**Background**

A packaging operator stacks filled cartons on pallets at the end of its lines, in two shifts. Lifting by hand no longer keeps up and injures people. It needs a palletizing robot arm with its own pedestal and a vacuum gripper for cartons. It runs and repairs its machines itself. The control cabinet and drives are supplied separately.

**Goals**

- Carry 180 kg, gripper included, at 3.15 m from the swing axis; heavier grippers will follow.
- With the supplied gripper, stack 600 cartons an hour, each 300 × 400 mm or larger on top and up to 15 kg.
- Reach carton tops from 800 to 2,400 mm above the floor, with carton centres 1,400 to 2,450 mm from the swing axis, on both sides and in front.
- Keep every carton level, turn it as the pattern asks, and set it down within 3 mm.
- Hold arm and carton if power fails. Let staff free a trapped person with the drives off.
- Allow worn parts to be changed on site with hand tools and a hoist.

**Constraints**

- A pallet conveyor, 1,450 mm wide and 850 mm high with empty pallets, runs straight under the robot.
- The pedestal may cover 2,500 × 1,300 mm of floor. No single lift may exceed 2 t.
- Other grippers fit a tool face to ISO 9409-1-160-6-M10.
- Supply: 400 V three-phase, 3 kW on average, and air at 6 bar through 10 mm tube.
- The hall has cardboard dust and splashes from floor washing.
- Volume is 400 a year. It is a mid-priced product: purchase price matters, but so does the cost of standstill.
- The maker is a machine builder with machining and welding shops. It can pay for simple tooling and jigs, not for hardened dies, and fitters are scarce.

---

**What the reach and the stack ask for**

1. **Two load cases.** The full payload is 180 × 9.81 = 1,770 N at 3.15 m. The daily case is a 15 kg carton with a gripper of about 25 kg. The first sizes the drives, the second the cycle.

2. **An arm with four driven axes.** A gantry would need a bridge over 6 m long to cover the same circle, with columns among the conveyors. A six-axis arm would have to hold the tool level with a motor, against 1,770 N × 0.26 m = 460 N m. Cartons only need to be moved, kept level and turned, so swing, shoulder, elbow and tool turn are driven, and rods do the levelling.

3. **Arm lengths 1,280 and 1,350 mm.** With 160° between the arms, shoulder and wrist are 2,590 mm apart. The shoulder stands 300 mm out and the tool 260 mm beyond the wrist: 300 + 2,590 + 260 = 3,150 mm.

**Standing over the conveyor**

4. **A 1,550 mm pedestal.** For a carton top at 2,400 mm, the wrist must be at 3,029 mm. From a floor-mounted base, the farthest carton would need 2.91 m between shoulder and wrist. Raising the base solves this.

5. **A two-tier table, not a column.** A column would block the conveyor. The lower tier leaves 1,660 mm between foot plates and 1,000 mm under the rails. It is centred under the robot and ends at 1,020 mm. Over the nearest cartons the gripper rails reach inwards to 1,150 mm, so a tier 180 mm further forward would be 50 mm in their way. The floor cables come down behind a rear leg. Legs and rails are 120 × 120 × 10 mm tube in S235. Welding pulls the top plate, so eight faces for the base are milled 3 mm deep afterwards.

**Moving the elbow without a motor on it**

6. **Both arm drives sit on the shoulder axis.** A motor at the elbow would load the shoulder and swing. Instead a 500 mm crank and a parallel rod turn the upper arm. A parallelogram cannot drive when flat, so the angle between the arms stays within 20° to 160°. The lever is then at least 500 × sin 20° = 171 mm.

7. **Two levelling rods.** They join frame, elbow link and wrist. Their pivots are placed so that the lever never falls below 153 mm. The payload's 460 N m puts 3 kN into the 40 × 5 mm tube, which buckles at about 98 kN.

8. **One motor type for three axes.** It gives 32 N m rated and 80 N m peak, so the operator keeps one spare.

| Axis | Asked | Given, rated / peak |
|---|---|---|
| Swing | acceleration, to be tested | 32 × 167 × 0.8 = 4.3 / 11 kN m |
| Shoulder | 7.8 kN m static, estimated; 4.0 with balancer | 32 × 185 × 0.83 = 4.9 / 12 kN m |
| Elbow | 1,770 N × 1.35 m = 2.4; about 3.5 kN m with the arm's weight | 4.9 / 12 kN m |
| Tool turn | 180 kg at 0.4 m radius of gyration, full speed in 0.4 s: 0.38 kN m | 0.4 / 1.0 kN m |

Cycloidal reducers carry the links on their own angular-contact bearings. A ball bearing between crank and lower arm lets each steady the other.

9. **A spring balancer for the shoulder.** Static load alone exceeds the drive's rating. A dead weight 0.5 m behind the axis would need about 800 kg to give 4 kN m, and would load the swing. Two packs of three nested coil springs, end to end in a tube, pull with 7.8 to 13.4 kN. At full lean the line of pull passes 293 mm from the shoulder: 13.4 × 0.293 = 3.9 kN m. The most that is left for the drive, an estimated 4.0 kN m, comes a little earlier, at about 70° of lean.

10. **Elbow on tapered rollers.** One 42CrMo4 axle runs from balancer to levelling link. A ground sleeve sets the preload, so the joint has no play.

**When the arm stops, or power fails**

11. **Brakes and dampers.** A 65 N m brake through 185:1 holds 12 kN m, more than the shoulder's 7.8 without any balancer. Polyurethane blocks end the travel of both arms and the angle between them. A tilting pin ends the swing at 184° either way. Four guarded buttons release single brakes from the cabinet's 24 V. They sit about 2.2 m above the floor and are dead when the cabinet is, so a box with a second set and its own battery is screwed to a rear leg, 1 m up. At a button's full 3 A its 2 Ah last 40 minutes. A released arm sinks, so the sign on the box says to hang it on the hoist first.

12. **The carton stays held.** Twenty cups, 50 mm across inside the lip, at 0.6 bar pull 20 × 1,963 mm² × 0.06 MPa = 2.36 kN. A 15 kg carton at 24 m/s² sideways and friction 0.5 asks about 0.87 kN. Suction valves are open without current, and non-return valves keep the vacuum without air. The cup field, 234 × 318 mm, fits the smallest carton.

**Lines that must twist**

13. **Harness inside the arm.** It rises through the hollow swing reducer, with 0.9 m free to twist. It crosses the elbow in a 32 mm sleeve, and an open turn inside the lower arm gives and takes 0.25 m. The gripper hose has 1.35 m between clamps and needs 1.15 m at 300°.

**Making 400 a year**

- Base, frame, arms, crank, parallel rod, elbow link, wrist and motor flanges: sand-cast ductile iron. Patterns are affordable at this volume, and cores give closed hollow sections. The shapes need draft, 4 mm stock on machined faces and openings for the cores.
- Balancer head and rod eyes: cast steel, bored after welding so that distortion does not matter. The balancer's lower eye is cast steel too, but screwed on.
- Pins, axle, tool disc and sleeves: turned steel.
- Covers: laser-cut sheet on closed-cell foam.
- Gripper: 6061 plate and turned parts, 6063 profiles, to save moving mass.
- Bought: motors, reducers, bearings, seals, dampers, ejectors, valves, cups and connectors.

**Assembly and service**

1. Weld, mill, paint and anchor the pedestal.
2. Join base, swing reducer and frame; bolt them down with six M24 bolts and two locating sleeves.
3. Lower the arm and crank between the cheeks; fit reducers, motor flanges and motors.
4. Set the upper arm in its fork, press in the axle and journal, and tighten the ring nut.
5. Pin the parallel rod; fit wrist, link and levelling rods.
6. Hang the balancer, closed beforehand in a press. Two M12 screws in its lid hold the springs, also for later removal.
7. Draw in the harness, fit the boards and the low buttons, fill oil, grease the pivots and zero the axes by gauge holes.
8. Bolt on the gripper.

A main motor weighs about 26 kg and comes off with four screws. At shoulder and elbow the oil must first be drained and the arm propped, because the brake comes off with the motor. Grommets and cable holders are split, so they open without plugs being pulled through them.

**Check against the brief**

| Target | Verdict |
|---|---|
| 180 kg at 3.15 m | Met for static load, on estimated link masses: shoulder 4.0 and elbow 3.5 of 4.9 kN m |
| 600 cartons an hour | To be tested; two quarter swings of 1.1 s, four short moves of 0.63 s and 0.5 s for gripping make 5.2 s |
| Carton size and 15 kg | Met by calculation; grip on real board to be tested |
| Tops 800 to 2,400 mm | Met at both sides and in front; at 2,450 mm radius the cups reach down to about 640 mm. In front at 1,400 mm radius, gripper rails that point inwards reach to 1,150 mm, and the lower tier ends at 1,020 mm, 130 mm clear of them |
| Level, turned | Met by the rods and ±300° of tool turn |
| Within 3 mm | To be tested |
| Hold on power failure | Brakes met by calculation; vacuum holding time to be tested |
| Free a person, drives off | To be tested, with the low buttons and the cabinet dead; a released arm sinks, so the test must include hanging it on the hoist first |
| On-site repair | To be tested |
| Conveyor passage | Met: 1,660 × 1,000 mm for a conveyor of 1,450 × 850 mm, with gussets in the upper corners |
| Floor area | Met: 2,180 × 1,140 mm over the foot plates, of 2,500 × 1,300 mm allowed |
| Lifts under 2 t | Met on estimate: arm 1,650 kg, pedestal about 780 kg; with the gripper's 25 kg, 2,455 kg in all |
| Tool face | Met: six M10 on a 160 mm circle, 100 mm centring bore, 10 mm pin hole |
| 400 V, 6 bar, 10 mm tube | The air line is 10 mm tube; the pressure that it leaves the ejectors at their full air use has still to be worked out, and the motors must be ordered to suit drives on 400 V |
| 3 kW average | To be tested |
| Dust and splashes | To be tested |
| Price | Not costed |

**Weak spots**

- The anchor loads, with the lower tier centred, have still to be worked out.
- The supplied gripper suits cartons only. The full 180 kg needs another.
- With shoulder and elbow both near their lower ends, the gripper and the wrist's cables can hit the lower tier. The controller must exclude that corner; the limits have still to be worked out and set in the separately supplied cabinet before release.
- The elbow has its full range only with the lower arm at 50°.
- The swing's stop pin holds the drive's peak torque, at 180 MPa where even S235 of that thickness yields at 215, but a hit at speed bends it. A full-speed test with 180 kg at full reach must show that the bent pin still stops the arm; if not, the stop needs a damper and the swing a shorter range, as both sides and the front are all that is asked.
- The elbow damper has little reserve: an estimated 1.3 kJ against 1.25 kJ. It needs a taller block, as the frame's ledge has no room for a longer one, its height to be worked out and proved by the same kind of hit. The crank's lobes must be cut back to suit, and its web raised: at the stop it stands only about 4 mm above the present block, and it must still clear the ledge.
- Spring life over two-shift duty is still to be tested.
- Some edges where milled faces meet cast outlines need deburring by hand.

The model that follows does not yet have the taller elbow block. Both end stops, the test of the low buttons and the controller's limits near the lower tier hold up the robot's release, the anchor loads only the pedestal's.

design.py (build123d, millimetres) builds the pieces and their assembly, and ends with product, the parts list, where each made piece names the folder of its shop programs. Part 1 of 5:

FILE: design.py
"""Four-axis palletizing robot, 180 kg at 3.15 m, with its vacuum gripper and its two-tier pedestal.

Each link is drawn with X forward, Y to the robot's left and Z up, about its own pivot.
"""
import functools
import math
from collections import namedtuple

from build123d import *


# ---------------------------------------------------------------- axes and pose
SHOULDER_OUT, SHOULDER_UP = 300, 815
LOWER_ARM, UPPER_ARM, CRANK = 1280, 1350, 500
FLANGE_OUT, FLANGE_DOWN = 260, 250
LEAN, DROOP = 44, 25  # lower arm from upright, upper arm below level
SWING_RANGE, LEAN_RANGE, DROOP_RANGE, FLANGE_RANGE = (-180, 180), (-42, 85), (-20, 120), (-300, 300)
FOLD_RANGE = (20, 160)  # between the two arms
REAR_PIVOT, FRONT_PIVOT = (-380, 180), (350, 300)  # levelling rods, from the axis that each belongs to
LOWER_ROD_Y, UPPER_ROD_Y = -400, -160
BALANCER_FOOT, BALANCER_Y = (30, 292), 272  # from the shoulder axis

# ---------------------------------------------------------------- shop sizes
DRAFT, STOCK, LEAD_IN, PRESS, PLAY = 1.2, 4, 0.8, 0.08, 0.04
TIGHT, SNUG, EASE = 0.03, 0.02, 0.14  # so much under size: a bearing's seat, a spigot that centres a drive, one that only seals
EDGE_BREAK = 0.5
DOWEL = (10, 20)
SHANK_LONG = 8  # of a diamond pin: it stands in a blind hole
DIAMOND_SHANK, DIAMOND_HEAD, DIAMOND_LAND, DIAMOND_WAIST = 10.02, 9.97, 1.5, 7  # a diamond pin's hole may lie 0.1 nearer to its pilot or further from it
SET_SCREW = 12  # the length of all set screws
PITCH = {3: 0.5, 4: 0.7, 5: 0.8, 6: 1, 8: 1.25, 10: 1.5, 12: 1.75, 16: 2, 20: 2.5, 24: 3}
CLEAR = {3: 3.2, 4: 4.5, 5: 5.5, 6: 6.6, 8: 9, 10: 11, 12: 13.5, 16: 17.5}
CAP_HEAD = {3: (5.5, 2.5), 4: (7, 3), 5: (8.5, 4), 6: (10, 5), 8: (13, 6), 10: (16, 8), 12: (18, 10), 16: (24, 14)}  # ISO 4762: head, key
DRILL_POINT, PAD_CORNER = 140, 10
CORD, GROOVE_WIDE, GROOVE_DEEP, SPIGOT_GROOVE = 3, 4.2, 2.3, 2.5  # O-rings: squeezed 23 % on a face, 17 % on a spigot
GASKET, GASKET_FITTED, FOAM, FOAM_FITTED = 2, 1.6, 6, 4
UP, DOWN, LEFT, RIGHT, AHEAD, BACK = (0, 0, 1), (0, 0, -1), (0, 1, 0), (0, -1, 0), (1, 0, 0), (-1, 0, 0)
SIDES = ((1, LEFT), (-1, RIGHT))


# ---------------------------------------------------------------- places
def seat(at, up):
    """The plane through a point with its Z along up."""
    return Plane(origin=at, x_dir=(0, 1, 0) if abs(up[0]) > 1e-6 else (1, 0, 0), z_dir=up)


def on(at, up, lift=0):
    return seat(at, up).location * Pos(0, 0, lift)


def spots(at, up, pattern):
    return [tuple(seat(at, up).from_local_coords(p)) for p in pattern]


def polar(radius, angle):
    return radius * math.cos(math.radians(angle)), radius * math.sin(math.radians(angle))


def turn_of(u, v, angle):
    return polar(math.hypot(u, v), math.degrees(math.atan2(v, u)) + angle)


def circle_of(pcd, count, start=None):
    return [polar(pcd / 2, (180 / count if start is None else start) + 360 * k / count) for k in range(count)]


def grid(dx, dy, nx=2, ny=2, centre=(0, 0)):
    return [(centre[0] + dx * (i - (nx - 1) / 2), centre[1] + dy * (j - (ny - 1) / 2)) for i in range(nx) for j in range(ny)]


# ---------------------------------------------------------------- machined features
Cut = namedtuple("Cut", "kind name places up d depth inner pitch cast", defaults=(0, 0, False))


def faced(name, at, up, d, inner=0, high=STOCK):
    """A round face: what stands up to high above it is taken off. inner: the opening in its middle."""
    return Cut("face", name, [at], up, d, high, inner)


def spigot(name, at, up, d, high, outer):
    """A round spigot that stands high above the face round it."""
    return Cut("spigot", name, [at], up, outer, high, d)


def pad(name, at, up, wide, long, high=STOCK):
    return Cut("pad", name, [at], up, (wide, long), high)


def broken(name, at, up, size, corner):
    """The chamfer round a rectangular face with round corners."""
    return Cut("edge", name, [at], up, size, EDGE_BREAK, corner)


def bored(name, at, up, d, depth, cored=0, pattern=((0, 0),), cast=False):
    """A flat-bottomed bore with a lead-in. cored: the hole that is there before. cast: it is cast with stock on its wall and floor."""
    return Cut("bore", name, spots(at, up, pattern), up, d, depth, cored, cast=cast)


def grooved(name, at, up, ring):
    """The face groove of an O-ring of that bore."""
    return Cut("groove", name, [at], up, ring + 2 * GROOVE_WIDE, GROOVE_DEEP, ring)


def drilled(name, at, up, d, depth, pattern=((0, 0),)):
    return Cut("drill", name, spots(at, up, pattern), up, d, depth)


def reamed(name, at, up, d, depth, pattern=((0, 0),)):
    return Cut("ream", name, spots(at, up, pattern), up, d, depth)


def clamping(at, up, depth, pattern, d=9):
    """Through holes by which a casting is screwed to the mill's table"""
    return drilled("clamping holes", at, up, d, depth, pattern)


def tapped(name, at, up, d, depth, pattern=((0, 0),), pitch=None):
    return Cut("tap", name, spots(at, up, pattern), up, d, depth, 0, pitch or PITCH[d])


def dowelled(at, up, pattern=((0, 0),), depth=DOWEL[1] / 2):
    return reamed("dowel holes", at, up, DOWEL[0], depth, pattern)


def gauge_hole(at, up, depth):
    """One of two holes across a joint: a gauge goes into both only at the angle from which the controller counts"""
    return reamed("gauge hole", at, up, 8, depth)


def grease_way(at, up, wall):
    """The thread of a grease nipple, and the hole from there through a wall."""
    return [tapped("grease nipple", at, up, 6, 7), drilled("grease way", at, up, 4, wall + 1)]


def point_of(d):
    return d / 2 / math.tan(math.radians(DRILL_POINT / 2))


def core_hole(cut):
    """Diameter and depth of the hole that is drilled for a tap."""
    return round((cut.d - cut.pitch) * 20) / 20, cut.depth + 2 * cut.pitch


def half_section(points):
    """A sketch on the XZ plane through (radius, z) corners, to revolve about Z."""
    return Face(Wire.make_polygon([(r, 0, z) for r, z in points]))


def cutter(cut):
    """What one machined feature takes away, about its own place."""
    if cut.kind == "pad":
        return prism(corners(-cut.d[0] / 2, cut.d[0] / 2, -cut.d[1] / 2, cut.d[1] / 2, PAD_CORNER), 0, cut.depth + 1, plan=True)
    r, inner, deep = cut.d / 2, cut.inner / 2, cut.depth
    if cut.kind == "face":
        points = [(0, 0), (r, 0), (r, deep + 1), (0, deep + 1)]
    elif cut.kind == "spigot":
        points = [(inner, 0), (r, 0), (r, deep + 1), (inner - LEAD_IN - 1, deep + 1), (inner, deep - LEAD_IN)]
    elif cut.kind == "bore":
        points = [(0, -deep), (r, -deep), (r, -LEAD_IN), (r + LEAD_IN, 0), (0, 0)]
    elif cut.kind == "groove":
        points = [(inner, -deep), (r, -deep), (r, 0), (inner, 0)]
    elif cut.kind in ("drill", "ream"):
        points = [(0, -deep - point_of(cut.d)), (r, -deep), (r, 1), (0, 1)]
    else:
        core, hole = core_hole(cut)
        points = [(0, -hole - point_of(core)), (core / 2, -hole), (core / 2, -deep), (r, -deep), (r, 1), (0, 1)]
    return Solid.revolve(half_section(points), 360, Axis.Z)


def machine(cuts):
    """Takes a list of machined features out of the part that is being built."""
    for kinds in (("face", "pad", "spigot"), ("bore", "groove"), ("drill", "ream", "tap")):
        tools = [on(at, cut.up) * cutter(cut) for cut in cuts if cut.kind in kinds for at in cut.places]
        if tools:
            add(tools, mode=Mode.SUBTRACT, clean=False)


def machined(blank, cuts, rooms=()):
    """A blank, less the rooms that its cores leave, less its machined features."""
    with BuildPart() as piece:
        add(blank, clean=False)
        for room in rooms:
            add(room, mode=Mode.SUBTRACT, clean=False)
        machine(cuts)
    return piece.part


def heads(cut, grip):
    """Where the heads of the screws for these holes bear."""
    return [on(at, cut.up, grip) for at in cut.places]


# ---------------------------------------------------------------- turned shapes
Turned = namedtuple("Turned", "outside inside threads reliefs", defaults=((), (), ()))


def steps(start, *stages, bore=False, edge=LEAD_IN):
    """(radius, z) corners of a shaft or bore from its (diameter, end) stages, with every outer edge chamfered."""
    way, points, z = -1 if bore else 1, [], start
    for k, (d, end) in enumerate(stages):
        r = d / 2
        first = d and (k == 0 or way * (d - stages[k - 1][0]) > 2 * edge)
        last = d and (k == len(stages) - 1 or way * (d - stages[k + 1][0]) > 2 * edge)
        points += [(r - way * edge, z), (r, z + edge)] if first else [(r, z)]
        points += [(r, end - edge), (r - way * edge, end)] if last else [(r, end)]
        z = end
    return points


def weld_bevel(d, wall, z, way):
    """(radius, z) corners of one flank of a butt weld's 60 degree V, with a root face of 1, on a tube whose metal lies that way from z."""
    return [(d / 2 - wall + 1, z), (d / 2, z + way * (wall - 1) * math.tan(math.radians(30)))][::way]


def distance_sleeve(shaft, ends, land, start, end):
    """It is ground to suit its pair of tapered bearings. Its middle lies in the bored land between their seats until the shaft picks it up by the bore's chamfer.
    Its ends keep within the abutment that the cones' small faces allow, clear of the cages."""
    return Turned(steps(start, (ends, start + 10), (land - 2, end - 10), (ends, end), edge=0.5), steps(start, (shaft + 0.2, end), bore=True, edge=1))


def thread(d, pitch, start, end, male=True):
    return {"male": male, "d": d, "pitch": pitch, "from": [0, 0, start], "to": [0, 0, end]}


def threads_of(*cuts):
    return [{"male": False, "d": c.d, "pitch": c.pitch, "from": list(at), "to": list(Vector(at) - Vector(c.up) * c.depth)} for c in cuts for at in c.places]


def ring_groove(d, level):
    """The groove of an O-ring round a spigot: the ring's bore, the spigot's diameter, and the groove's two ends."""
    return d - 2 * SPIGOT_GROOVE, d + 2 * PRESS, level - GROOVE_WIDE / 2, level + GROOVE_WIDE / 2


def ring_section(inner, outer, z0, z1):
    return half_section([(inner / 2, z0), (outer / 2, z0), (outer / 2, z1), (inner / 2, z1)])


def turned_section(shape):
    """Half the section of a turned piece, less its grooves and thread reliefs (two diameters, two ends)."""
    inside = list(shape.inside) or [(0, shape.outside[0][1]), (0, shape.outside[-1][1])]
    section = half_section(list(shape.outside) + inside[::-1])
    for relief in shape.reliefs:
        section = section.cut(ring_section(*relief)).face()
    return section


# ---------------------------------------------------------------- cast shapes
def belt(circles, level, inset=0, plan=False):
    """The outline that runs anticlockwise round (u, v, radius) circles; a negative radius is a hollow.
    It lies in the side view at y = level, or in the plan at z = level."""
    circles = [(u, v, r - inset) for u, v, r in circles]

    def point(circle, angle):
        u, v = circle[0] + circle[2] * math.cos(angle), circle[1] + circle[2] * math.sin(angle)
        return (u, v, level) if plan else (u, level, v)

    if len(circles) == 1:
        return Wire([Edge.make_circle(circles[0][2], seat(point((*circles[0][:2], 0), 0), UP if plan else RIGHT))])
    pairs = list(zip(circles, circles[1:] + circles[:1]))
    normals = [math.atan2(b[1] - a[1], b[0] - a[0]) - math.acos((a[2] - b[2]) / math.dist(a[:2], b[:2])) for a, b in pairs]
    edges = []
    for k, (a, b) in enumerate(pairs):
        turn = (normals[k] - normals[k - 1]) % math.tau - (math.tau if a[2] < 0 else 0)
        edges.append(Edge.make_three_point_arc(*(point(a, normals[k - 1] + turn * f) for f in (0, 0.5, 1))))
        edges.append(Edge.make_line(point(a, normals[k]), point(b, normals[k])))
    return Wire(edges)


def corners(u0, u1, v0, v1, r):
    return [(u0 + r, v0 + r, r), (u1 - r, v0 + r, r), (u1 - r, v1 - r, r), (u0 + r, v1 - r, r)]


def slab(circles, lo, hi, widest=0, edge=0, plan=False, draft=DRAFT):
    """A body of that outline from lo to hi, drafted away from its widest level, with its free ends rounded."""
    widest = min(max(widest, lo), hi)
    levels = sorted({lo, widest, hi})
    solid = Solid.make_loft([belt(circles, v, abs(v - widest) * math.tan(math.radians(draft)), plan) for v in levels], ruled=True)
    rims = [e for v in levels if v != widest for e in solid.edges().filter_by_position(Axis.Z if plan else Axis.Y, v - 0.01, v + 0.01)]
    return solid.fillet(edge, rims) if edge else solid


def oversize(circles, by=0.3):
    return [(u, v, r + by) for u, v, r in circles]


def prism(circles, lo, hi, plan=False):
    return Solid.extrude(Face(belt(circles, lo, plan=plan)), Vector(UP if plan else LEFT) * (hi - lo))


def even(rows, count):
    """Rows at even steps, on curves that pass through the given ones without overshooting them."""
    rates = [[(v - u) / (b[0] - a[0]) for u, v in zip(a, b)] for a, b in zip(rows, rows[1:])]
    slopes = [rates[0], *([2 * p * q / (p + q) if p * q > 0 else 0 for p, q in zip(a, b)] for a, b in zip(rates, rates[1:])), rates[-1]]
    for i in range(count):
        s = rows[0][0] + i * (rows[-1][0] - rows[0][0]) / (count - 1)
        k = max(j for j in range(len(rows) - 1) if rows[j][0] <= s)
        h = rows[k + 1][0] - rows[k][0]
        t = (s - rows[k][0]) / h
        yield [(1 + 2 * t) * (1 - t) ** 2 * a + t * (1 - t) ** 2 * h * p + t * t * (3 - 2 * t) * b + t * t * (t - 1) * h * q
               for a, b, p, q in zip(rows[k], rows[k + 1], slopes[k], slopes[k + 1])]


def limb(rows, corner, roofs, wall=0, upright=False, count=24):
    """An arm lofted along X (or Z) through rows (station, low, high, half width): flat sides, round corners, and a low and a high face
    that fall away by their roof angles from a ridge on the parting. With wall: the room inside it."""
    sections = []
    for s, low, high, half in even(rows, count):
        r, half, edges = corner - wall, half - wall, []
        place = (lambda v, y: (v, y, s)) if upright else (lambda v, y: (s, y, v))
        for side in (1, -1):
            eaves = []
            for ridge, way, roof in ((high - wall, 1, roofs[1]), (low + wall, -1, roofs[0])):
                cos, sin = polar(1, roof)
                drop = ((half - r) * sin + r) / cos
                arc = [place(ridge - way * (drop - dv), side * (half - r + dy)) for dv, dy in (polar(r, a) for a in (roof, 45 + roof / 2, 90))]
                edges += [Edge.make_line(place(ridge, 0), arc[0]), Edge.make_three_point_arc(*arc)]
                eaves.append(arc[-1])
            edges.append(Edge.make_line(*eaves))
        sections.append(Wire(edges))
    return Solid.make_loft(sections)


def between(rows, start, end):
    """The part of an arm's rows between two stations."""
    fine = list(even(rows, round((rows[-1][0] - rows[0][0]) / 10) + 1))
    return [row for row in fine if start - 1 <= row[0] <= end + 1]


# ---------------------------------------------------------------- pedestal
PEDESTAL, LOWER_TIER = 1550, 1120
TIER, LONG_TIER = 1000, 2040
LEG, RAIL_HIGH, TUBE_WALL, TUBE_CORNER, VENT = 120, 120, 10, 15, 6
TOP_PLATE, FOOT_PLATE, FOOT_SIZE, ANCHORS, ANCHOR_HOLE = 25, 20, 260, 200, 22  # each foot takes four M20 floor anchors on site
GUSSET, GUSSET_THICK, GUSSET_NOSE, LEG_CAP = 100, 20, 10, 5
UPPER_LEG, LOWER_LEG = PEDESTAL - TOP_PLATE - LOWER_TIER, LOWER_TIER - FOOT_PLATE - LEG_CAP
SHORT_RAIL, LONG_RAIL = TIER - 2 * LEG, LONG_TIER - 2 * LEG
BASE_BOLTS = [polar(400, side * a) for side in (1, -1) for a in (37.5, 52.5, 127.5)]
BASE_SLEEVES = [polar(400, side * 142.5) for side in (1, -1)]
SLEEVE_D, SLEEVE_DEEP, SLEEVE_FOOT, SLEEVE_CORE = 40, 12, 25, 32
FOOT_SEAT, FOOT_SEAT_D, BOLT_HOLE = 3, 96, 26  # eight spot faces in one plane, deeper than the welds pull the plate
TOP_PLATE_CLAMPS = [clamping((0, 0, TOP_PLATE), UP, TOP_PLATE + 1, grid(340, 560), 11)]
TOP_PLATE_CUTS = [bored("foot faces", (0, 0, TOP_PLATE), UP, FOOT_SEAT_D, FOOT_SEAT, 0, BASE_BOLTS + BASE_SLEEVES),
                  bored("bolt holes", (0, 0, TOP_PLATE - FOOT_SEAT), UP, BOLT_HOLE, TOP_PLATE - FOOT_SEAT + 0.3, 0, BASE_BOLTS),
                  reamed("sleeve seats", (0, 0, TOP_PLATE - FOOT_SEAT), UP, SLEEVE_FOOT, TOP_PLATE, BASE_SLEEVES), *TOP_PLATE_CLAMPS]
TOP_PLATE_EDGES = [broken("lower edge", (0, 0, 0), DOWN, (TIER, TIER), TUBE_CORNER), broken("upper edge", (0, 0, TOP_PLATE), UP, (TIER, TIER), TUBE_CORNER)]
LOCATING_SLEEVE = Turned(steps(-20, (SLEEVE_FOOT - PLAY, 0), (SLEEVE_D - 0.2, SLEEVE_DEEP - 0.5)), steps(-20, (14, SLEEVE_DEEP - 0.5), bore=True))
RELEASE_UP, RELEASE_PLATE, RELEASE_BOX = 1000, (200, 84, 10), (80, 150, 50, 170)  # the low brake buttons, on a plate that is welded to a rear leg
RELEASE_SCREWS = tapped("release box screws", (0, 0, RELEASE_PLATE[2]), UP, 5, RELEASE_PLATE[2] + 2, grid(RELEASE_BOX[3], 0, 2, 1))


def tube_vent(high, long):
    return drilled("vent", (0, -high / 2, long / 2), RIGHT, VENT, TUBE_WALL + 2)


def box_tube(high, long):
    with BuildPart() as tube:
        with BuildSketch():
            RectangleRounded(LEG, high, TUBE_CORNER)
            RectangleRounded(LEG - 2 * TUBE_WALL, high - 2 * TUBE_WALL, TUBE_CORNER - TUBE_WALL, mode=Mode.SUBTRACT)
        extrude(amount=long)
        machine([tube_vent(high, long)])
    return tube.part


def make_upper_leg():
    return box_tube(LEG, UPPER_LEG)


def make_lower_leg():
    return box_tube(LEG, LOWER_LEG)


def make_short_rail():
    return box_tube(RAIL_HIGH, SHORT_RAIL)


def make_long_rail():
    return box_tube(RAIL_HIGH, LONG_RAIL)


def top_plate_blank():
    with BuildPart() as plate:
        with BuildSketch():
            RectangleRounded(TIER, TIER, TUBE_CORNER)
        extrude(amount=TOP_PLATE)
    return plate.part


def make_top_plate():
    with BuildPart() as plate:
        add(top_plate_blank())
        chamfer(plate.edges().filter_by(Plane.XY), EDGE_BREAK)
        machine(TOP_PLATE_CUTS)
    return plate.part


def make_foot_plate():
    with BuildPart() as plate:
        with BuildSketch():
            RectangleRounded(FOOT_SIZE, FOOT_SIZE, 15)
            with GridLocations(ANCHORS, ANCHORS, 2, 2):
                Circle(ANCHOR_HOLE / 2, mode=Mode.SUBTRACT)
        extrude(amount=FOOT_PLATE)
    return plate.part


def make_leg_cap():
    with BuildPart() as cap:
        with BuildSketch():
            RectangleRounded(LEG - 4, LEG - 4, TUBE_CORNER - 2)
        extrude(amount=LEG_CAP)
    return cap.part


def make_gusset():
    with BuildPart() as gusset:
        with BuildSketch():
            Polygon((GUSSET_NOSE, 0), (GUSSET, 0), (GUSSET, GUSSET_NOSE), (GUSSET_NOSE, GUSSET), (0, GUSSET), (0, GUSSET_NOSE), align=None)
        extrude(amount=GUSSET_THICK)
    return gusset.part


def turned(shape, cuts=()):
    with BuildPart() as piece:
        revolve(turned_section(shape), Axis.Z)
        machine(cuts)
    return piece.part


def make_locating_sleeve():
    return turned(LOCATING_SLEEVE)


def make_release_plate():
    with BuildPart() as plate:
        with BuildSketch():
            RectangleRounded(*RELEASE_PLATE[:2], 5)
        extrude(amount=RELEASE_PLATE[2])
        machine([RELEASE_SCREWS])
    return plate.part


def make_release_box():
    """Each of its four buttons lies within a guard collar."""
    with BuildPart() as box:
        add(lugged_block(*RELEASE_BOX))
        with BuildSketch(Plane.XY.offset(RELEASE_BOX[2])), Locations(grid(30, 0, 4, 1)):
            Circle(10)
            Circle(7, mode=Mode.SUBTRACT)
        extrude(amount=8)
    return box.part


# ---------------------------------------------------------------- servo motors, bought; flange face on z = 0, shaft down
Motor = namedtuple("Motor", "side flange case long spigot pcd screw shaft shaft_long key end_screw stator rotor bearing bearing_wide seal winding_head winding_gap")
MAIN_MOTOR = Motor(166, 18, 215, 260, 130, 200, 12, 30, 56, 8, 10, 156, 104, 62, 16, 42, 10, 2)
WRIST_MOTOR = Motor(104, 12, 155, 195, 80, 120, 8, 17, 36, 5, 6, 88, 50, 40, 12, 28, 16, 6)
# The main motor is tooth-wound and potted, so its winding heads are short. Its 32 N m ask 15.3 kPa of an air gap 104 across and 123 long.
ROTOR_RIM, ROTOR_WEB = 10, 10  # its rotor is a drum on a web, for a low inertia
PLUG_THREAD, SMALL_PLUG_THREAD, PLUG_LONG, PLUG_PITCH, PLUG_BOX = 20, 12, 26, 27, (76, 36)
GEAR_FLOOR, MOTOR_NOSE, SEAL_WIDE, COVER_FOOT = 4, 9, 7, 5


def motor_screws(motor):
    return circle_of(motor.pcd, 4)


def cover_screws(motor):
    return tapped("cover screws", (0, 0, motor.case), UP, 4, 8, circle_of(motor.pcd - 3 * motor.screw - 4, 4))


def motor_sockets(motor):
    """The power socket, and on either side of it those of the resolver with the thermistor and of the brake. The wrist motor's look down from a box."""
    if motor is WRIST_MOTOR:
        at, up = (0, -(motor.side + PLUG_BOX[1]) / 2, motor.case), DOWN
    else:
        at, up = (0, -motor.side / 2, (motor.case + motor.long) / 2 - 2), RIGHT
    return [tapped("power socket", at, up, PLUG_THREAD, 10, pitch=1.5), tapped("small sockets", at, up, SMALL_PLUG_THREAD, 18, grid(2 * PLUG_PITCH, 0, 2, 1), 1)]


def shaft_end(motor):
    return tapped("DIN 332 centre hole", (0, 0, -motor.shaft_long), DOWN, motor.end_screw, 2 * motor.end_screw)


def motor_stack(motor):
    """Where the laminations start and end, and where the brake starts and ends."""
    back, winding = motor.case - motor.bearing_wide, motor.winding_head + motor.winding_gap
    brake = back - 34
    return motor.flange + winding, brake - winding, brake, back


def motor_ring(motor):
    return motor.spigot + 8


def motor_outline(motor):
    """The square case with its corners fluted for the flange screws."""
    with BuildSketch() as outline:
        Rectangle(motor.side, motor.side)
        flute = motor.side - 2 * motor_screws(motor)[0][0] + 2 * motor.screw
        with GridLocations(motor.side, motor.side, 2, 2):
            RectangleRounded(flute, flute, motor.screw, mode=Mode.SUBTRACT)
        fillet([v for v in outline.vertices() if max(abs(v.X), abs(v.Y)) > motor.side / 2 - 0.01], motor.screw * 0.75)
    return outline.face()


def motor_case(motor):
    with BuildPart() as case:
        with BuildSketch():
            RectangleRounded(motor.side + 4, motor.side + 4, motor.screw + 2)
            with Locations(motor_screws(motor)):
                Circle(CLEAR[motor.screw] / 2, mode=Mode.SUBTRACT)
        extrude(amount=motor.flange)
        extrude(motor_outline(motor), motor.case)
        revolve(turned_section(Turned(steps(-MOTOR_NOSE, (motor.seal + 10, -5), (motor.spigot - SNUG, 1)))), Axis.Z)
        revolve(ring_section(0, motor.stator, motor.flange, motor_stack(motor)[3]), Axis.Z, mode=Mode.SUBTRACT)
        revolve(ring_section(0, motor.bearing, 0, motor.case), Axis.Z, mode=Mode.SUBTRACT)
        revolve(ring_section(0, motor.bearing - 8, -1, 0), Axis.Z, mode=Mode.SUBTRACT)
        revolve(ring_section(0, motor.shaft + 3, -MOTOR_NOSE, 0), Axis.Z, mode=Mode.SUBTRACT)
        revolve(ring_section(0, motor.seal, -MOTOR_NOSE, SEAL_WIDE - MOTOR_NOSE), Axis.Z, mode=Mode.SUBTRACT)
        machine([grooved("O-ring groove", (0, 0, 0), DOWN, motor_ring(motor)), cover_screws(motor)])
    return case.part


def motor_stator(motor):
    start, end = motor_stack(motor)[:2]
    with BuildPart() as stator:
        revolve(ring_section(motor.rotor + 2, motor.stator, start, end), Axis.Z)
        revolve(ring_section(motor.rotor + 8, motor.stator - 12, start - motor.winding_head, end + motor.winding_head), Axis.Z)
    return stator.part


def motor_rotor(motor):
    start, end, _, back = motor_stack(motor)
    shaft = Turned(steps(-motor.shaft_long, (motor.shaft, motor.bearing_wide), (motor.shaft + 5, start), (motor.rotor, end), (motor.shaft + 5, back),
                         (motor.shaft, motor.case), (12, motor.case + 22)))
    with BuildPart() as rotor:
        revolve(turned_section(shaft), Axis.Z)
        if motor is MAIN_MOTOR:
            deep = (end - start - ROTOR_WEB) / 2
            for z in (start, end - deep):
                revolve(ring_section(motor.shaft + 5, motor.rotor - 2 * ROTOR_RIM, z, z + deep), Axis.Z, mode=Mode.SUBTRACT)
        with Locations((motor.shaft / 2, 0, -motor.shaft_long / 2 - 6)):
            Box(motor.key - 1, motor.key, motor.shaft_long - 18)  # DIN 6885 key
        machine([shaft_end(motor)])
    return rotor.part


def motor_brake(motor):
    start, end = motor_stack(motor)[2:]
    return turned(Turned(steps(start, (motor.stator - 22, start + 10), (motor.stator - 10, end)),
                         steps(start, (motor.shaft + 6, end - 3), (motor.bearing - 8, end), bore=True)))


def motor_resolver(motor):
    return turned(Turned(steps(motor.case, (motor.bearing + 14, motor.case + 5), (motor.bearing - 4, motor.case + 22)),
                         steps(motor.case, (motor.bearing - 8, motor.case + 2), (13, motor.case + 22), bore=True)))


def motor_cover(motor):
    with BuildPart() as cover:
        extrude(Pos(0, 0, motor.case) * motor_outline(motor), motor.long - motor.case)
        fillet(cover.edges().group_by(Axis.Z)[-1], motor.screw / 2)
        if motor is WRIST_MOTOR:
            with BuildSketch(Plane.XY.offset(motor.case)), Locations((0, -motor.side / 2)):
                RectangleRounded(PLUG_BOX[0], 2 * PLUG_BOX[1], 6)
                with Locations([(x, y + motor.side / 2) for x, y in motor_screws(motor)]):
                    Circle(motor.screw + 1, mode=Mode.SUBTRACT)
            extrude(amount=motor.long - motor.case - 5)
        revolve(ring_section(0, motor.side - 30, motor.case, motor.long - 5), Axis.Z, mode=Mode.SUBTRACT)
        pattern = [at[:2] for at in cover_screws(motor).places]
        add([prism([(x, y, 5), (1.2 * x, 1.2 * y, 5)], motor.case + COVER_FOOT, motor.long, plan=True) for x, y in pattern], mode=Mode.SUBTRACT)
        machine([*motor_sockets(motor), drilled("cover screws", (0, 0, motor.case + COVER_FOOT), UP, CLEAR[4], COVER_FOOT, pattern)])
    return cover.part


def make_motor_plug():
    return turned(Turned(steps(-8, (PLUG_THREAD, 0), (30, 16), (26, PLUG_LONG))))


def make_small_motor_plug():
    return turned(Turned(steps(-8, (SMALL_PLUG_THREAD, 0), (18, 12), (15, PLUG_LONG))))


def shaft_seat(motor, long):
    """Cuts the keyed bore for a motor's shaft into a gear that reaches so far from the motor's flange, and the seat of the screw that holds it on."""
    bore = steps(-long, (CAP_HEAD[motor.end_screw][0] + 2, -motor.shaft_long - GEAR_FLOOR), (CLEAR[motor.end_screw], -motor.shaft_long), (motor.shaft + TIGHT, 0), bore=True, edge=0.3)
    revolve(turned_section(Turned(bore)), Axis.Z, mode=Mode.SUBTRACT)
    add(Solid.make_box(motor.shaft / 2 + motor.key / 2, motor.key + 0.02, motor.shaft_long, Plane((0, -motor.key / 2 - 0.01, -motor.shaft_long))), mode=Mode.SUBTRACT)


# ---------------------------------------------------------------- cycloidal reducers, bought; output face on z = 0, motor side up
# The maker orders reducers and motors with flanges to its own drawings; the sizes are those of their class
Reducer = namedtuple("Reducer", "output bore long body gap flange flange_from flange_to case_pcd case_screws case_screw out_pcd out_screws out_screw")
SWING_REDUCER = Reducer(330, 132, 140, 410, 7, 520, 67, 107, 470, 24, 12, 220, 16, 16)
ARM_REDUCER = Reducer(250, 50, 125, 290, 15, 350, 80, 110, 322, 16, 12, 190, 12, 16)
WRIST_REDUCER = Reducer(112, 30, 68, 132, 8, 180, 15, 30, 158, 12, 8, 76, 8, 8)
ARM_RATIO, WRIST_RATIO, CENTRE_RATIO = 185, 81, 37
MODULE, CENTRE_TEETH, PINION_TEETH, GEAR_FROM, GEAR_TO = 4, 86, 19, 361, 391
CENTRE_RACE = (110, 128)  # the centre gear's bearing
SUNK = 14  # the swing reducer's screw heads lie in its flange
SEAL_CAP = 12  # shuts the middle of the arm's and the wrist's reducers
OIL_PLUG, DRAIN_PLUG = 16, 8
SWING_DRAIN_FACE = faced("drain face", (0, 1 - SWING_REDUCER.body / 2, 22), RIGHT, 26)
SWING_DRAIN = tapped("oil drain", SWING_DRAIN_FACE.places[0], RIGHT, OIL_PLUG, 38, pitch=1.5)
WRIST_DRAIN = tapped("oil drain", (-WRIST_REDUCER.flange / 2, 0, 21), BACK, DRAIN_PLUG, 33, pitch=1)
OUTPUT_DOWEL = [(WRIST_REDUCER.out_pcd / 2, 0)]


def case_screws(reducer):
    return circle_of(reducer.case_pcd, reducer.case_screws)


def output_screws(reducer):
    return circle_of(reducer.out_pcd, reducer.out_screws)


def main_bearings(reducer, gap):
    """The line on which the case runs on the output carrier: two angular-contact races."""
    r, step = reducer.output / 2 + gap, reducer.long / 10
    return [(r, 3 * step), (r - step / 2, 4 * step), (r - step / 2, 7 * step), (r, 8 * step), (r, reducer.long)]


def reducer_ring(reducer):
    """Bore and height of the O-ring on the case's spigot."""
    return reducer.body - 2 * SPIGOT_GROOVE, reducer.flange_from - 15 if reducer is ARM_REDUCER else reducer.flange_to + 15


def reducer_case(reducer):
    outside = steps(reducer.gap, (reducer.body - SNUG, reducer.flange_from), (reducer.flange, reducer.flange_to), (reducer.body - SNUG, reducer.long))
    with BuildPart() as case:
        revolve(turned_section(Turned(outside, [(reducer.output / 2 + 0.05, reducer.gap), *main_bearings(reducer, 0.05)])), Axis.Z)
        revolve(ring_section(*ring_groove(reducer.body, reducer_ring(reducer)[1])), Axis.Z, mode=Mode.SUBTRACT)
        machine([drilled("flange holes", (0, 0, reducer.flange_to), UP, CLEAR[reducer.case_screw], reducer.flange_to - reducer.flange_from, case_screws(reducer))])
        if reducer is SWING_REDUCER:
            machine([bored("counterbores", (0, 0, reducer.flange_from), DOWN, 20, SUNK, 0, case_screws(reducer)), SWING_DRAIN_FACE, SWING_DRAIN])
        if reducer is WRIST_REDUCER:
            machine([WRIST_DRAIN])
    return case.part


def output_holes(reducer):
    if reducer is ARM_REDUCER:
        return drilled("through bolts", (0, 0, 0), DOWN, CLEAR[reducer.out_screw], reducer.long, output_screws(reducer))
    return tapped("output screws", (0, 0, 0), DOWN, reducer.out_screw, 2 * reducer.out_screw, output_screws(reducer))


def reducer_output(reducer):
    r, dowels = (reducer.output - SNUG) / 2, [dowelled((0, 0, 0), DOWN, OUTPUT_DOWEL, SHANK_LONG)] if reducer is WRIST_REDUCER else []
    middle = [(reducer.bore, CENTRE_RACE[0] - 0.05), (reducer.bore + 12.1, CENTRE_RACE[1] + 0.05)] if reducer is SWING_REDUCER else [(0, SEAL_CAP)]
    return turned(Turned([(r - LEAD_IN, 0), (r, LEAD_IN), *main_bearings(reducer, 0)], steps(0, *middle, (reducer.bore, reducer.long), bore=True)), [output_holes(reducer), *dowels])


def input_gear(reducer, motor, long):
    """About the motor's flange face."""
    with BuildPart() as gear:
        revolve(turned_section(Turned(steps(-long, (reducer.bore - 1, -motor.shaft_long - 6), (reducer.bore - 3, -12)))), Axis.Z)
        shaft_seat(motor, long)
    return gear.part


def gear_outline(teeth, backlash=0.2):
    """Involute teeth of 20 degrees, the first one on +X."""
    pitch, angle = MODULE * teeth / 2, math.radians(20)
    base, root, tip = pitch * math.cos(angle), pitch - 1.25 * MODULE, pitch + MODULE

    def half(r):
        roll = math.acos(min(base / r, 1))
        return math.degrees((math.pi * MODULE / 2 - backlash) / (2 * pitch) + math.tan(angle) - angle - math.tan(roll) + roll)

    edges = []
    for k in range(teeth):
        middle, radii = 360 * k / teeth, (max(base, root), pitch, tip)
        for side in (-1, 1):
            edges.append(Edge.make_three_point_arc(*(polar(r, middle + side * half(r)) for r in radii)))
            if base > root:
                edges.append(Edge.make_line(*(polar(r, middle + side * half(r)) for r in (root, base))))
        edges.append(Edge.make_line(polar(tip, middle - half(tip)), polar(tip, middle + half(tip))))
        edges.append(Edge.make_line(polar(root, middle + half(root)), polar(root, middle + 360 / teeth - half(root))))
    return Face(Wire(edges))


def make_centre_gear():
    with BuildPart() as gear:
        extrude(Pos(0, 0, GEAR_FROM) * gear_outline(CENTRE_TEETH), GEAR_TO - GEAR_FROM, UP)
        revolve(ring_section(0, SWING_REDUCER.bore - 0.1, GEAR_FROM - 70, GEAR_FROM), Axis.Z)
        revolve(ring_section(0, SWING_REDUCER.bore + 12, *(BASE_HIGH + z for z in CENTRE_RACE)), Axis.Z)
        revolve(ring_section(0, CABLE_TUBE_D + 4, GEAR_FROM - 70, GEAR_TO), Axis.Z, mode=Mode.SUBTRACT)
    return gear.part


def make_swing_pinion():
    with BuildPart() as pinion:
        extrude(Pos(0, 0, GEAR_FROM - SWING_SEAT) * gear_outline(PINION_TEETH), GEAR_TO - GEAR_FROM, UP)
        revolve(ring_section(0, 52, GEAR_TO - SWING_SEAT, -12), Axis.Z)
        shaft_seat(MAIN_MOTOR, SWING_SEAT - GEAR_FROM)
    return pinion.part


# ---------------------------------------------------------------- base
BASE_HIGH, BASE_RIM, BASE_PADS, BASE_WALL, BASE_DECK, BOLT_SEAT = 215, 92, 100, 16, 40, 47
BASE_PLAN = [(215, -225, 166), (-500, 0, 900), (215, 225, 166), (-230, 250, 165), (-430, 296, 60), (-430, -296, 60), (-230, -250, 165)]
BASE_DOME = [(0, 80), (372, 80), (372, 88), (226, 127), (222, 138), (196, 141), (186, 148), (176, 165), (170, BASE_HIGH + STOCK), (0, BASE_HIGH + STOCK)]
BASE_VAULT = [(0, 60), (360, 60), (360, 73), (205, 115), (175, 131), (156, 158), (150, BASE_HIGH - BASE_DECK - STOCK), (0, BASE_HIGH - BASE_DECK - STOCK)]
TAIL_FRONT, TAIL_WALL, TAIL_END, TAIL_HALF, TAIL_HIGH, TAIL_LEAN = -385, -630, -716, 352, 200, 45
BASE_SOLE, SOLE_RELIEF = corners(TAIL_END - 20, 430, -425, 425, 40), FOOT_SEAT + 3
HATCH_X, HATCH, HATCH_COVER, COVER_THICK, COVER_CORNER = -510, (140, 440), (190, 490), 4, 10
PANEL_Z, PANEL_HOLE, PANEL, PANEL_THICK = 105, (400, 100), (450, 150), 5
CABLE_TUBE_D, CABLE_TUBE_TOP, TUBE_SEAT, TUBE_RING_AT = 110, 446, 138, 7
# The stop pin lies on one flank of its pocket. The frame's lug throws it over to the other, so the swing ends at 184 degrees either way.
# The drive's peak bends it to 180 MPa
STOP_AT, STOP_LEAN, STOP_D, STOP_LONG, STOP_HEEL, STOP_AXLE = (-330, 0, 70), 18, 72, 300, 32, (20, 120)
STOP_BOSS, STOP_BOSS_FROM, STOP_BOSS_TO, STOP_BOSS_FRONT = (128, 176), 38, 145, -272
EAR_X, EAR_Y, EAR_Z, EAR_HOLE, DOME_RIB = TAIL_FRONT + 18, TAIL_HALF - 18, 160, 22, 5  # lifting ears, and the rib down the dome's front
CLAMP_SCREWS, CLAMP_SLOT, LOW_CLAMP, TALL_CLAMP, CLAMP_CAP = 86, (60, 24), 34, 76, 17  # the harness's clamps; their slots' middles lie CLAMP_CAP under their tops
# The tail is a closed box: a cast floor with a drain, and a bulkhead through which the harness leaves in two transits
TAIL_FLOOR, TAIL_DRAIN, BULKHEAD, BASE_TRANSIT, TRANSIT_Z = 18, 5, (TAIL_FRONT - BASE_WALL - 4, TAIL_FRONT - 4), (96, 40, BASE_WALL), 54
TAIL_GUSSET, TAIL_GUSSET_Y = [(-400, 86, 4), (-284, 86, 4), (-400, 166, 4)], 250
HARNESS_Y, HARNESS_Z = 145, BASE_RIM - BASE_WALL - LOW_CLAMP + CLAMP_CAP
POWER_LANES = [((22, 5), 13), ((9, -5), 13), ((-14, -5), 13), ((-3, 5), 10), ((-24, 5), 7)]  # place and diameter: the four motors, the brakes' supply
SIGNAL_LANES = [((-15, 0), 7), ((-1, 0), 9), ((13, 0), 10)]  # measuring, user, air
BASE_HARNESS = [(TAIL_FRONT + 27, s * HARNESS_Y, BASE_RIM - BASE_WALL) for s in (-1, 1)]
BASE_HARNESS_SCREWS = [tapped("cable clamp screws", at, DOWN, 5, 10, grid(0, CLAMP_SCREWS, 1, 2)) for at in BASE_HARNESS]
HATCH_PATTERN, PANEL_PATTERN = grid(HATCH_COVER[0] - 24, (HATCH_COVER[1] - 24) / 2, 2, 3), grid((PANEL[0] - 24) / 2, PANEL[1] - 24, 3, 2)
HATCH_EDGE = broken("outer edge", (0, 0, COVER_THICK), UP, HATCH_COVER, COVER_CORNER)
HATCH_SCREWS = tapped("hatch screws", (HATCH_X, 0, TAIL_HIGH), UP, 6, 12, HATCH_PATTERN)
PANEL_EDGE = broken("outer edge", (0, 0, PANEL_THICK), UP, PANEL, COVER_CORNER)
PANEL_SCREWS = tapped("connector plate screws", (TAIL_WALL, 0, PANEL_Z), BACK, 6, 12, PANEL_PATTERN)
SWING_BOLTS = drilled("reducer bolts", (0, 0, BASE_HIGH), UP, CLEAR[16], BASE_DECK + 1, output_screws(SWING_REDUCER))
BASE_EARTH = tapped("earth screw", (TAIL_WALL, 0, PANEL_Z), BACK, 6, 12, [(-30, 88)])
STOP_AXLE_HOLE = reamed("stop pin axle", (BULKHEAD[0], 0, STOP_AT[2]), BACK, STOP_AXLE[0], STOP_BOSS_FRONT - BULKHEAD[0] + 2)
BASE_CLAMPS = [clamping((0, 0, 110), UP, 45, [polar(335, a) for a in (15, 90, 162, 198, 270, 345)])]
BASE_CUTS = [
    *(faced("foot", (x, y, 0), DOWN, 92) for x, y in BASE_BOLTS + BASE_SLEEVES),
    faced("bolt seat", (0, 0, BASE_HIGH - BASE_DECK), DOWN, 256, CABLE_TUBE_D - 4),
    bored("sleeve seats", (0, 0, 0), DOWN, SLEEVE_D, SLEEVE_DEEP, SLEEVE_CORE - 2, BASE_SLEEVES),
    bored("bolt holes", (0, 0, 0), DOWN, 28, BOLT_SEAT + STOCK + 1, 0, BASE_BOLTS),
    faced("reducer face", (0, 0, BASE_HIGH), UP, 350, CABLE_TUBE_D - 4),
    bored("cable tube seat", (0, 0, BASE_HIGH), UP, TUBE_SEAT, 20, CABLE_TUBE_D - 4),
    bored("bolt counterbores", (0, 0, BASE_PADS), UP, 56, BASE_PADS - BOLT_SEAT, 28, BASE_BOLTS, cast=True),
    pad("hatch face", (HATCH_X, 0, TAIL_HIGH), UP, HATCH_COVER[0] + 20, HATCH_COVER[1] + 20),
    *(cut for s, up in SIDES for cut in (drilled("lifting ear", (EAR_X, s * (EAR_Y + 14), EAR_Z), up, EAR_HOLE, 28), tapped("transport hole", (-230, s * 413, 45), up, 12, 20))),
    drilled("drain", (TAIL_WALL + 30, 0, SOLE_RELIEF), DOWN, TAIL_DRAIN, TAIL_FLOOR - SOLE_RELIEF + 1),
    gauge_hole((0, 173, 195), LEFT, 16), STOP_AXLE_HOLE, SWING_BOLTS, HATCH_SCREWS, PANEL_SCREWS, BASE_EARTH, *BASE_HARNESS_SCREWS, *BASE_CLAMPS]
CABLE_TUBE = Turned(steps(-20, (TUBE_SEAT + PRESS, 0), (SWING_REDUCER.bore - EASE, 15), (CABLE_TUBE_D, CABLE_TUBE_TOP - BASE_HIGH)),
                    steps(-20, (CABLE_TUBE_D - 10, CABLE_TUBE_TOP - BASE_HIGH), bore=True, edge=1.5), (), [ring_groove(SWING_REDUCER.bore, TUBE_RING_AT)])
TUBE_LINER = Turned(steps(-24, (CABLE_TUBE_D - 10 + PRESS, 0), (CABLE_TUBE_D + 4, 8)), [(48, -24), (45, -18), (45, 0), (47, 5), (52, 8)])
STOP_PIN = Turned(steps(-STOP_HEEL, (STOP_D, STOP_LONG), edge=2))
STOP_PIN_HOLE = drilled("axle hole", (STOP_D / 2, 0, 0), AHEAD, STOP_AXLE[0] + 0.5, STOP_D + 1)


def stop_boss():
    return slab(corners(STOP_BOSS_FRONT - STOP_BOSS[0], STOP_BOSS_FRONT, -STOP_BOSS[1] / 2, STOP_BOSS[1] / 2, 20), STOP_BOSS_FROM, STOP_BOSS_TO, edge=6, plan=True)


def stop_pocket():
    knee, top = STOP_AT[2] + 30, STOP_BOSS_TO
    flank = [(STOP_D / 2 / math.cos(math.radians(STOP_LEAN)) + (z - STOP_AT[2]) * math.tan(math.radians(STOP_LEAN)), z) for z in (knee, top)]
    half = [(flank[0][0], 0), *flank]
    with BuildPart() as pocket:
        with BuildSketch(Plane.YZ.offset(STOP_AT[0])):
            Polygon(*half, *((-y, z) for y, z in half[::-1]), align=None)
        extrude(amount=STOP_D / 2 + 1, both=True)
    return pocket.part


@functools.cache
def base_skin():
    with BuildPart() as skin:
        add(slab(BASE_PLAN, -STOCK, BASE_RIM, -STOCK, 14, plan=True, draft=3))
        revolve(half_section(BASE_DOME), Axis.Z)
        add(slab(corners(TAIL_END - 4, TAIL_FRONT, -TAIL_HALF, TAIL_HALF, 24), -STOCK, TAIL_HIGH - 2, -STOCK, 10, plan=True))
        add(slab(corners(HATCH_X - 98, HATCH_X + 98, -248, 248, 14), TAIL_HIGH - 10, TAIL_HIGH + STOCK, plan=True))
        for bolts in (BASE_BOLTS[:2], BASE_BOLTS[2:3], BASE_BOLTS[3:5], BASE_BOLTS[5:]):
            add(slab([(x, y, 50) for x, y in bolts], BASE_RIM - 10, BASE_PADS, edge=5, plan=True, draft=20))
        add([slab([(x, y, 25)], BOLT_SEAT + STOCK, BASE_PADS + 1, BASE_PADS + 1, plan=True, draft=3) for x, y in BASE_BOLTS], mode=Mode.SUBTRACT)
        add(stop_boss())
        add(slab([(244, 0, 12), (350, 0, 12)], 80, 160, plan=True, draft=3).intersect(Solid.revolve(Pos(0, 0, DOME_RIB) * half_section(BASE_DOME), 360, Axis.Z)))
        for y in (TAIL_GUSSET_Y, -TAIL_GUSSET_Y):
            rib = slab([(TAIL_FRONT - 30, y, 9), (TAIL_GUSSET[1][0] + 20, y, 9)], BASE_RIM - 12, TAIL_HIGH, plan=True)
            add(rib.intersect(prism(TAIL_GUSSET, y - 20, y + 20)))
        for y in (EAR_Y, -EAR_Y):
            ear = slab([(TAIL_FRONT - 30, y, 13), (EAR_X + 20, y, 13)], BASE_RIM - 10, TAIL_HIGH, plan=True)
            add(ear.intersect(prism(corners(TAIL_FRONT - 80, EAR_X + 34, 0, EAR_Z + 30, 32), y - 20, y + 20)))
    return skin.part


@functools.cache
def base_rooms():
    """The ribbed hollow underneath and the tail's compartment with their openings, and the bay between the tail's wings."""
    with BuildPart() as hollow:
        add(slab([(x, y, r - BASE_WALL - 4) for x, y, r in BASE_PLAN], -STOCK, BASE_RIM - BASE_WALL, -STOCK, 8, plan=True, draft=3))
        revolve(half_section(BASE_VAULT), Axis.Z)
        add(slab(corners(TAIL_WALL + BASE_WALL, TAIL_FRONT - BASE_WALL, BASE_WALL + 4 - TAIL_HALF, TAIL_HALF - BASE_WALL - 4, 20),
                 -STOCK, TAIL_HIGH - BASE_WALL - 4, -STOCK, 8, plan=True))
        with BuildSketch(Plane.XZ) as walls:
            Polygon((TAIL_WALL, -STOCK), (BULKHEAD[1], -STOCK), (BULKHEAD[1], TAIL_HIGH), (BULKHEAD[0], TAIL_HIGH), (BULKHEAD[0], TAIL_FLOOR), (TAIL_WALL, TAIL_FLOOR), align=None)
            fillet(walls.vertices().sort_by_distance((BULKHEAD[0], TAIL_FLOOR))[0], 8)
        extrude(amount=TAIL_HALF + 30, both=True, mode=Mode.SUBTRACT)
        with BuildSketch(Plane.YZ.offset(BULKHEAD[0])), Locations(grid(2 * HARNESS_Y, 0, 2, 1, (0, TRANSIT_Z))):
            SlotOverall(*BASE_TRANSIT[:2])
        extrude(amount=BASE_WALL)
        add(prism(BASE_SOLE, -STOCK, SOLE_RELIEF, plan=True))
        add(stop_boss(), mode=Mode.SUBTRACT)
        add(stop_pocket())
        for x, y in BASE_BOLTS:  # bosses and ribs
            add(slab([(x, y, 41)], -STOCK - 1, 120, 120, plan=True), mode=Mode.SUBTRACT)
            add(slab([(0.47 * x, 0.47 * y, 10), (1.3 * x, 1.3 * y, 10)], 12, 150, 150, plan=True), mode=Mode.SUBTRACT)
        for x, y in BASE_SLEEVES:
            add(slab([(x, y, 28.5)], -STOCK - 1, 90, 90, plan=True), mode=Mode.SUBTRACT)
            add(slab([(x, y, SLEEVE_CORE / 2)], -STOCK, BASE_RIM - BASE_WALL - 4, -STOCK, 6, plan=True))  # cored out to the wall's thickness
        revolve(ring_section(0, CABLE_TUBE_D - 4, 150, BASE_HIGH + STOCK), Axis.Z)
        add(prism(corners(HATCH_X - HATCH[0] / 2, HATCH_X + HATCH[0] / 2, -HATCH[1] / 2, HATCH[1] / 2, 20), 150, TAIL_HIGH + STOCK, plan=True))
        with BuildSketch(seat((TAIL_WALL + 40, 0, PANEL_Z), BACK)):
            RectangleRounded(*PANEL_HOLE, 15)
        extrude(amount=40 + STOCK)
    with BuildPart() as bay:
        add(prism(corners(TAIL_END - 40, TAIL_WALL, 26 - TAIL_HALF, TAIL_HALF - 26, 15), -STOCK, TAIL_HIGH + 10, plan=True))
        with BuildSketch(Plane.XZ):
            Polygon((TAIL_END - 40, -STOCK), (TAIL_END + TAIL_LEAN, -STOCK), (TAIL_END, TAIL_HIGH - 12), (TAIL_END, TAIL_HIGH + 10), (TAIL_END - 40, TAIL_HIGH + 10), align=None)
        extrude(amount=TAIL_HALF + 20, both=True)
    return [hollow.part, bay.part]


def make_base():
    return machined(base_skin(), BASE_CUTS, base_rooms())


def make_cable_tube():
    return turned(CABLE_TUBE)


def make_tube_liner():
    return turned(TUBE_LINER)


def make_stop_pin():
    return turned(STOP_PIN, [STOP_PIN_HOLE])


def cover_plate(size, thick, screws, opening=None, holes=()):
    """A cover on M6 screws, or with an opening its gasket. holes: (diameter, places)."""
    with BuildPart() as plate:
        with BuildSketch():
            RectangleRounded(*size, COVER_CORNER)
            for d, places in [(CLEAR[6], screws)] * bool(screws) + list(holes):
                with Locations(places):
                    Circle(d / 2, mode=Mode.SUBTRACT)
            if opening:
                RectangleRounded(*opening, 15, mode=Mode.SUBTRACT)
        extrude(amount=thick)
    return plate.part


def make_hatch_cover():
    with BuildPart() as cover:
        add(cover_plate(HATCH_COVER, COVER_THICK, HATCH_PATTERN))
        chamfer(cover.faces().sort_by(Axis.Z)[-1].outer_wire().edges(), EDGE_BREAK)
    return cover.part


def make_hatch_gasket():
    return cover_plate(HATCH_COVER, FOAM, HATCH_PATTERN, HATCH)


def make_connector_gasket():
    return cover_plate(PANEL, FOAM, PANEL_PATTERN, PANEL_HOLE)

POWER_SOCKET_AT, POWER_CUTOUT, POWER_SCREWS = (-100, 0), (112, 36), (130, 32)  # size 24 B bulkhead housing
SOCKET_SCREWS = tapped("power socket screws", (0, 0, PANEL_THICK), UP, 4, PANEL_THICK + 2, grid(*POWER_SCREWS, centre=POWER_SOCKET_AT))
ROUND_SOCKETS = tapped("signal and user sockets", (0, 0, PANEL_THICK), UP, PLUG_THREAD, PANEL_THICK + 3, [(30, 0), (95, 0)], 1.5)
AIR_PORT = tapped("air port", (0, 0, PANEL_THICK), UP, PLUG_THREAD, PANEL_THICK + 3, [(160, 0)], 1.5)
PIPE_THREAD, UNION_OUT, UNION_IN = (16.66, 1.337), 24, 30  # G3/8
EARTH_STUD = tapped("earth screw", (0, 0, PANEL_THICK), UP, 6, PANEL_THICK + 2, [(-5, 30)])
PANEL_CUTS = [SOCKET_SCREWS, ROUND_SOCKETS, AIR_PORT, EARTH_STUD]


def connector_blank():
    with BuildPart() as plate:
        add(cover_plate(PANEL, PANEL_THICK, PANEL_PATTERN))
        with BuildSketch(), Locations(POWER_SOCKET_AT):
            RectangleRounded(*POWER_CUTOUT, 3)
        extrude(amount=PANEL_THICK, mode=Mode.SUBTRACT)
    return plate.part


def make_connector_plate():
    with BuildPart() as plate:
        add(connector_blank())
        chamfer(plate.faces().sort_by(Axis.Z)[-1].outer_wire().edges(), EDGE_BREAK)
        machine(PANEL_CUTS)
    return plate.part


def make_power_socket():
    with BuildPart() as socket:
        with BuildSketch():
            RectangleRounded(POWER_SCREWS[0] + 11, POWER_SCREWS[1] + 12, 4)
            with GridLocations(*POWER_SCREWS, 2, 2):
                Circle(CLEAR[4] / 2, mode=Mode.SUBTRACT)
        extrude(amount=4)
        with BuildSketch(Plane.XY.offset(-18)):
            RectangleRounded(POWER_CUTOUT[0] - 2, POWER_CUTOUT[1] - 2, 4)
        extrude(amount=46)
        with BuildSketch(Plane.XY.offset(28)):
            RectangleRounded(POWER_CUTOUT[0] - 8, POWER_CUTOUT[1] - 8, 2)
        extrude(amount=-12, mode=Mode.SUBTRACT)
    return socket.part


def make_round_socket():
    return turned(Turned(steps(-16, (PLUG_THREAD, 0), (32, 5), (26, 22)), [(0, -16), (0, 10), (10, 10), (10, 22)]))


def union(flats, *stages):
    with BuildPart() as fitting:
        revolve(turned_section(Turned(steps(*stages, (19, UNION_OUT)), steps(stages[0], (10, UNION_OUT), bore=True))), Axis.Z)
        with BuildSketch():
            RegularPolygon(flats / 2, 6, major_radius=False)
            Circle(8, mode=Mode.SUBTRACT)
        extrude(amount=8)
    return fitting.part


def make_air_union():
    return union(22, -16, (PIPE_THREAD[0], 0))


def make_bulkhead_union():
    return union(24, -UNION_IN, (17, -16), (PLUG_THREAD, 0))


# ---------------------------------------------------------------- turning frame
SKIRT_D, FLOOR_FROM, FLOOR_TO, FLOOR_BACK, FLOOR_HALF = 570, 386, 438, -292, 292
SKIRT_FROM, CASE_SEAT, GEAR_ROOM = BASE_HIGH + SWING_REDUCER.flange_from, BASE_HIGH + SWING_REDUCER.flange_to, 400
CHEEK_IN, CHEEK_OUT, CHEEK_CROWN, LEDGE_IN, LEDGE, FRAME_WALL = 190, 310, 75, 148, 590, 18
CHEEK = [(90, 459, 76), (385, 459, 76), (SHOULDER_OUT, SHOULDER_UP, 240)]
CHEEK_FACE = [(90, 447, 46), (338, 447, 46), (SHOULDER_OUT, SHOULDER_UP, 214)]
HUB_FACE, HUB_RECESS = 170, 5
OUTPUT_Y = HUB_FACE - HUB_RECESS
CHEEK_SEAT, CHEEK_BORE = OUTPUT_Y + ARM_REDUCER.flange_from, ARM_REDUCER.flange + 2
EYE_OFFSET, STUD_D, STUD_DEEP, STUD_CORE = 30, 40, 42, 30  # a rod's middle stands this far off the boss that carries its stud
STUD_WAIST, STUD_WAIST_AT = 34, 20
HORN = (SHOULDER_OUT + REAR_PIVOT[0], LOWER_ROD_Y + EYE_OFFSET, SHOULDER_UP + REAR_PIVOT[1])
LUG = (SHOULDER_OUT + BALANCER_FOOT[0], BALANCER_Y - EYE_OFFSET, SHOULDER_UP + BALANCER_FOOT[1])
SWING_ANGLE, SWING_SEAT = 128, 430
SWING_MOTOR = (*polar(MODULE * (CENTRE_TEETH + PINION_TEETH) / 2, SWING_ANGLE), SWING_SEAT)
BOX_AT, BOX_COVER, BOX_ROOM, BOX_DEEP = (-140, -280, 565), (264, 220), (220, 176), 72  # board compartment
BOX_WINDOW, TRANSIT = (-50, 490), (128, 44, 16)
BOX_PATTERN = grid((BOX_COVER[0] - 20) / 2, BOX_COVER[1] - 20, 3, 2)
MOTOR_FLANGE_D, MOTOR_FLANGE_RIM, MOTOR_FLANGE_HIGH, FLANGE_RING = 420, 16, 40, 360
FLANGE_PATTERN = circle_of(394, 16)
# Squeezed by half, a buffer takes 6 J for each cm3 of its block: 2.7 kJ at the shoulder, 1.3 kJ at the elbow, 2.6 kJ between the arms.
# The loaded shoulder arrives unbraked with 3.0 kJ; through the stroke its weight adds 0.9 and its brake, 30 ms late, takes 2.0.
# The elbow arrives with 2.05 kJ
Buffer = namedtuple("Buffer", "long wide high out")  # out: from its joint's axis to its middle
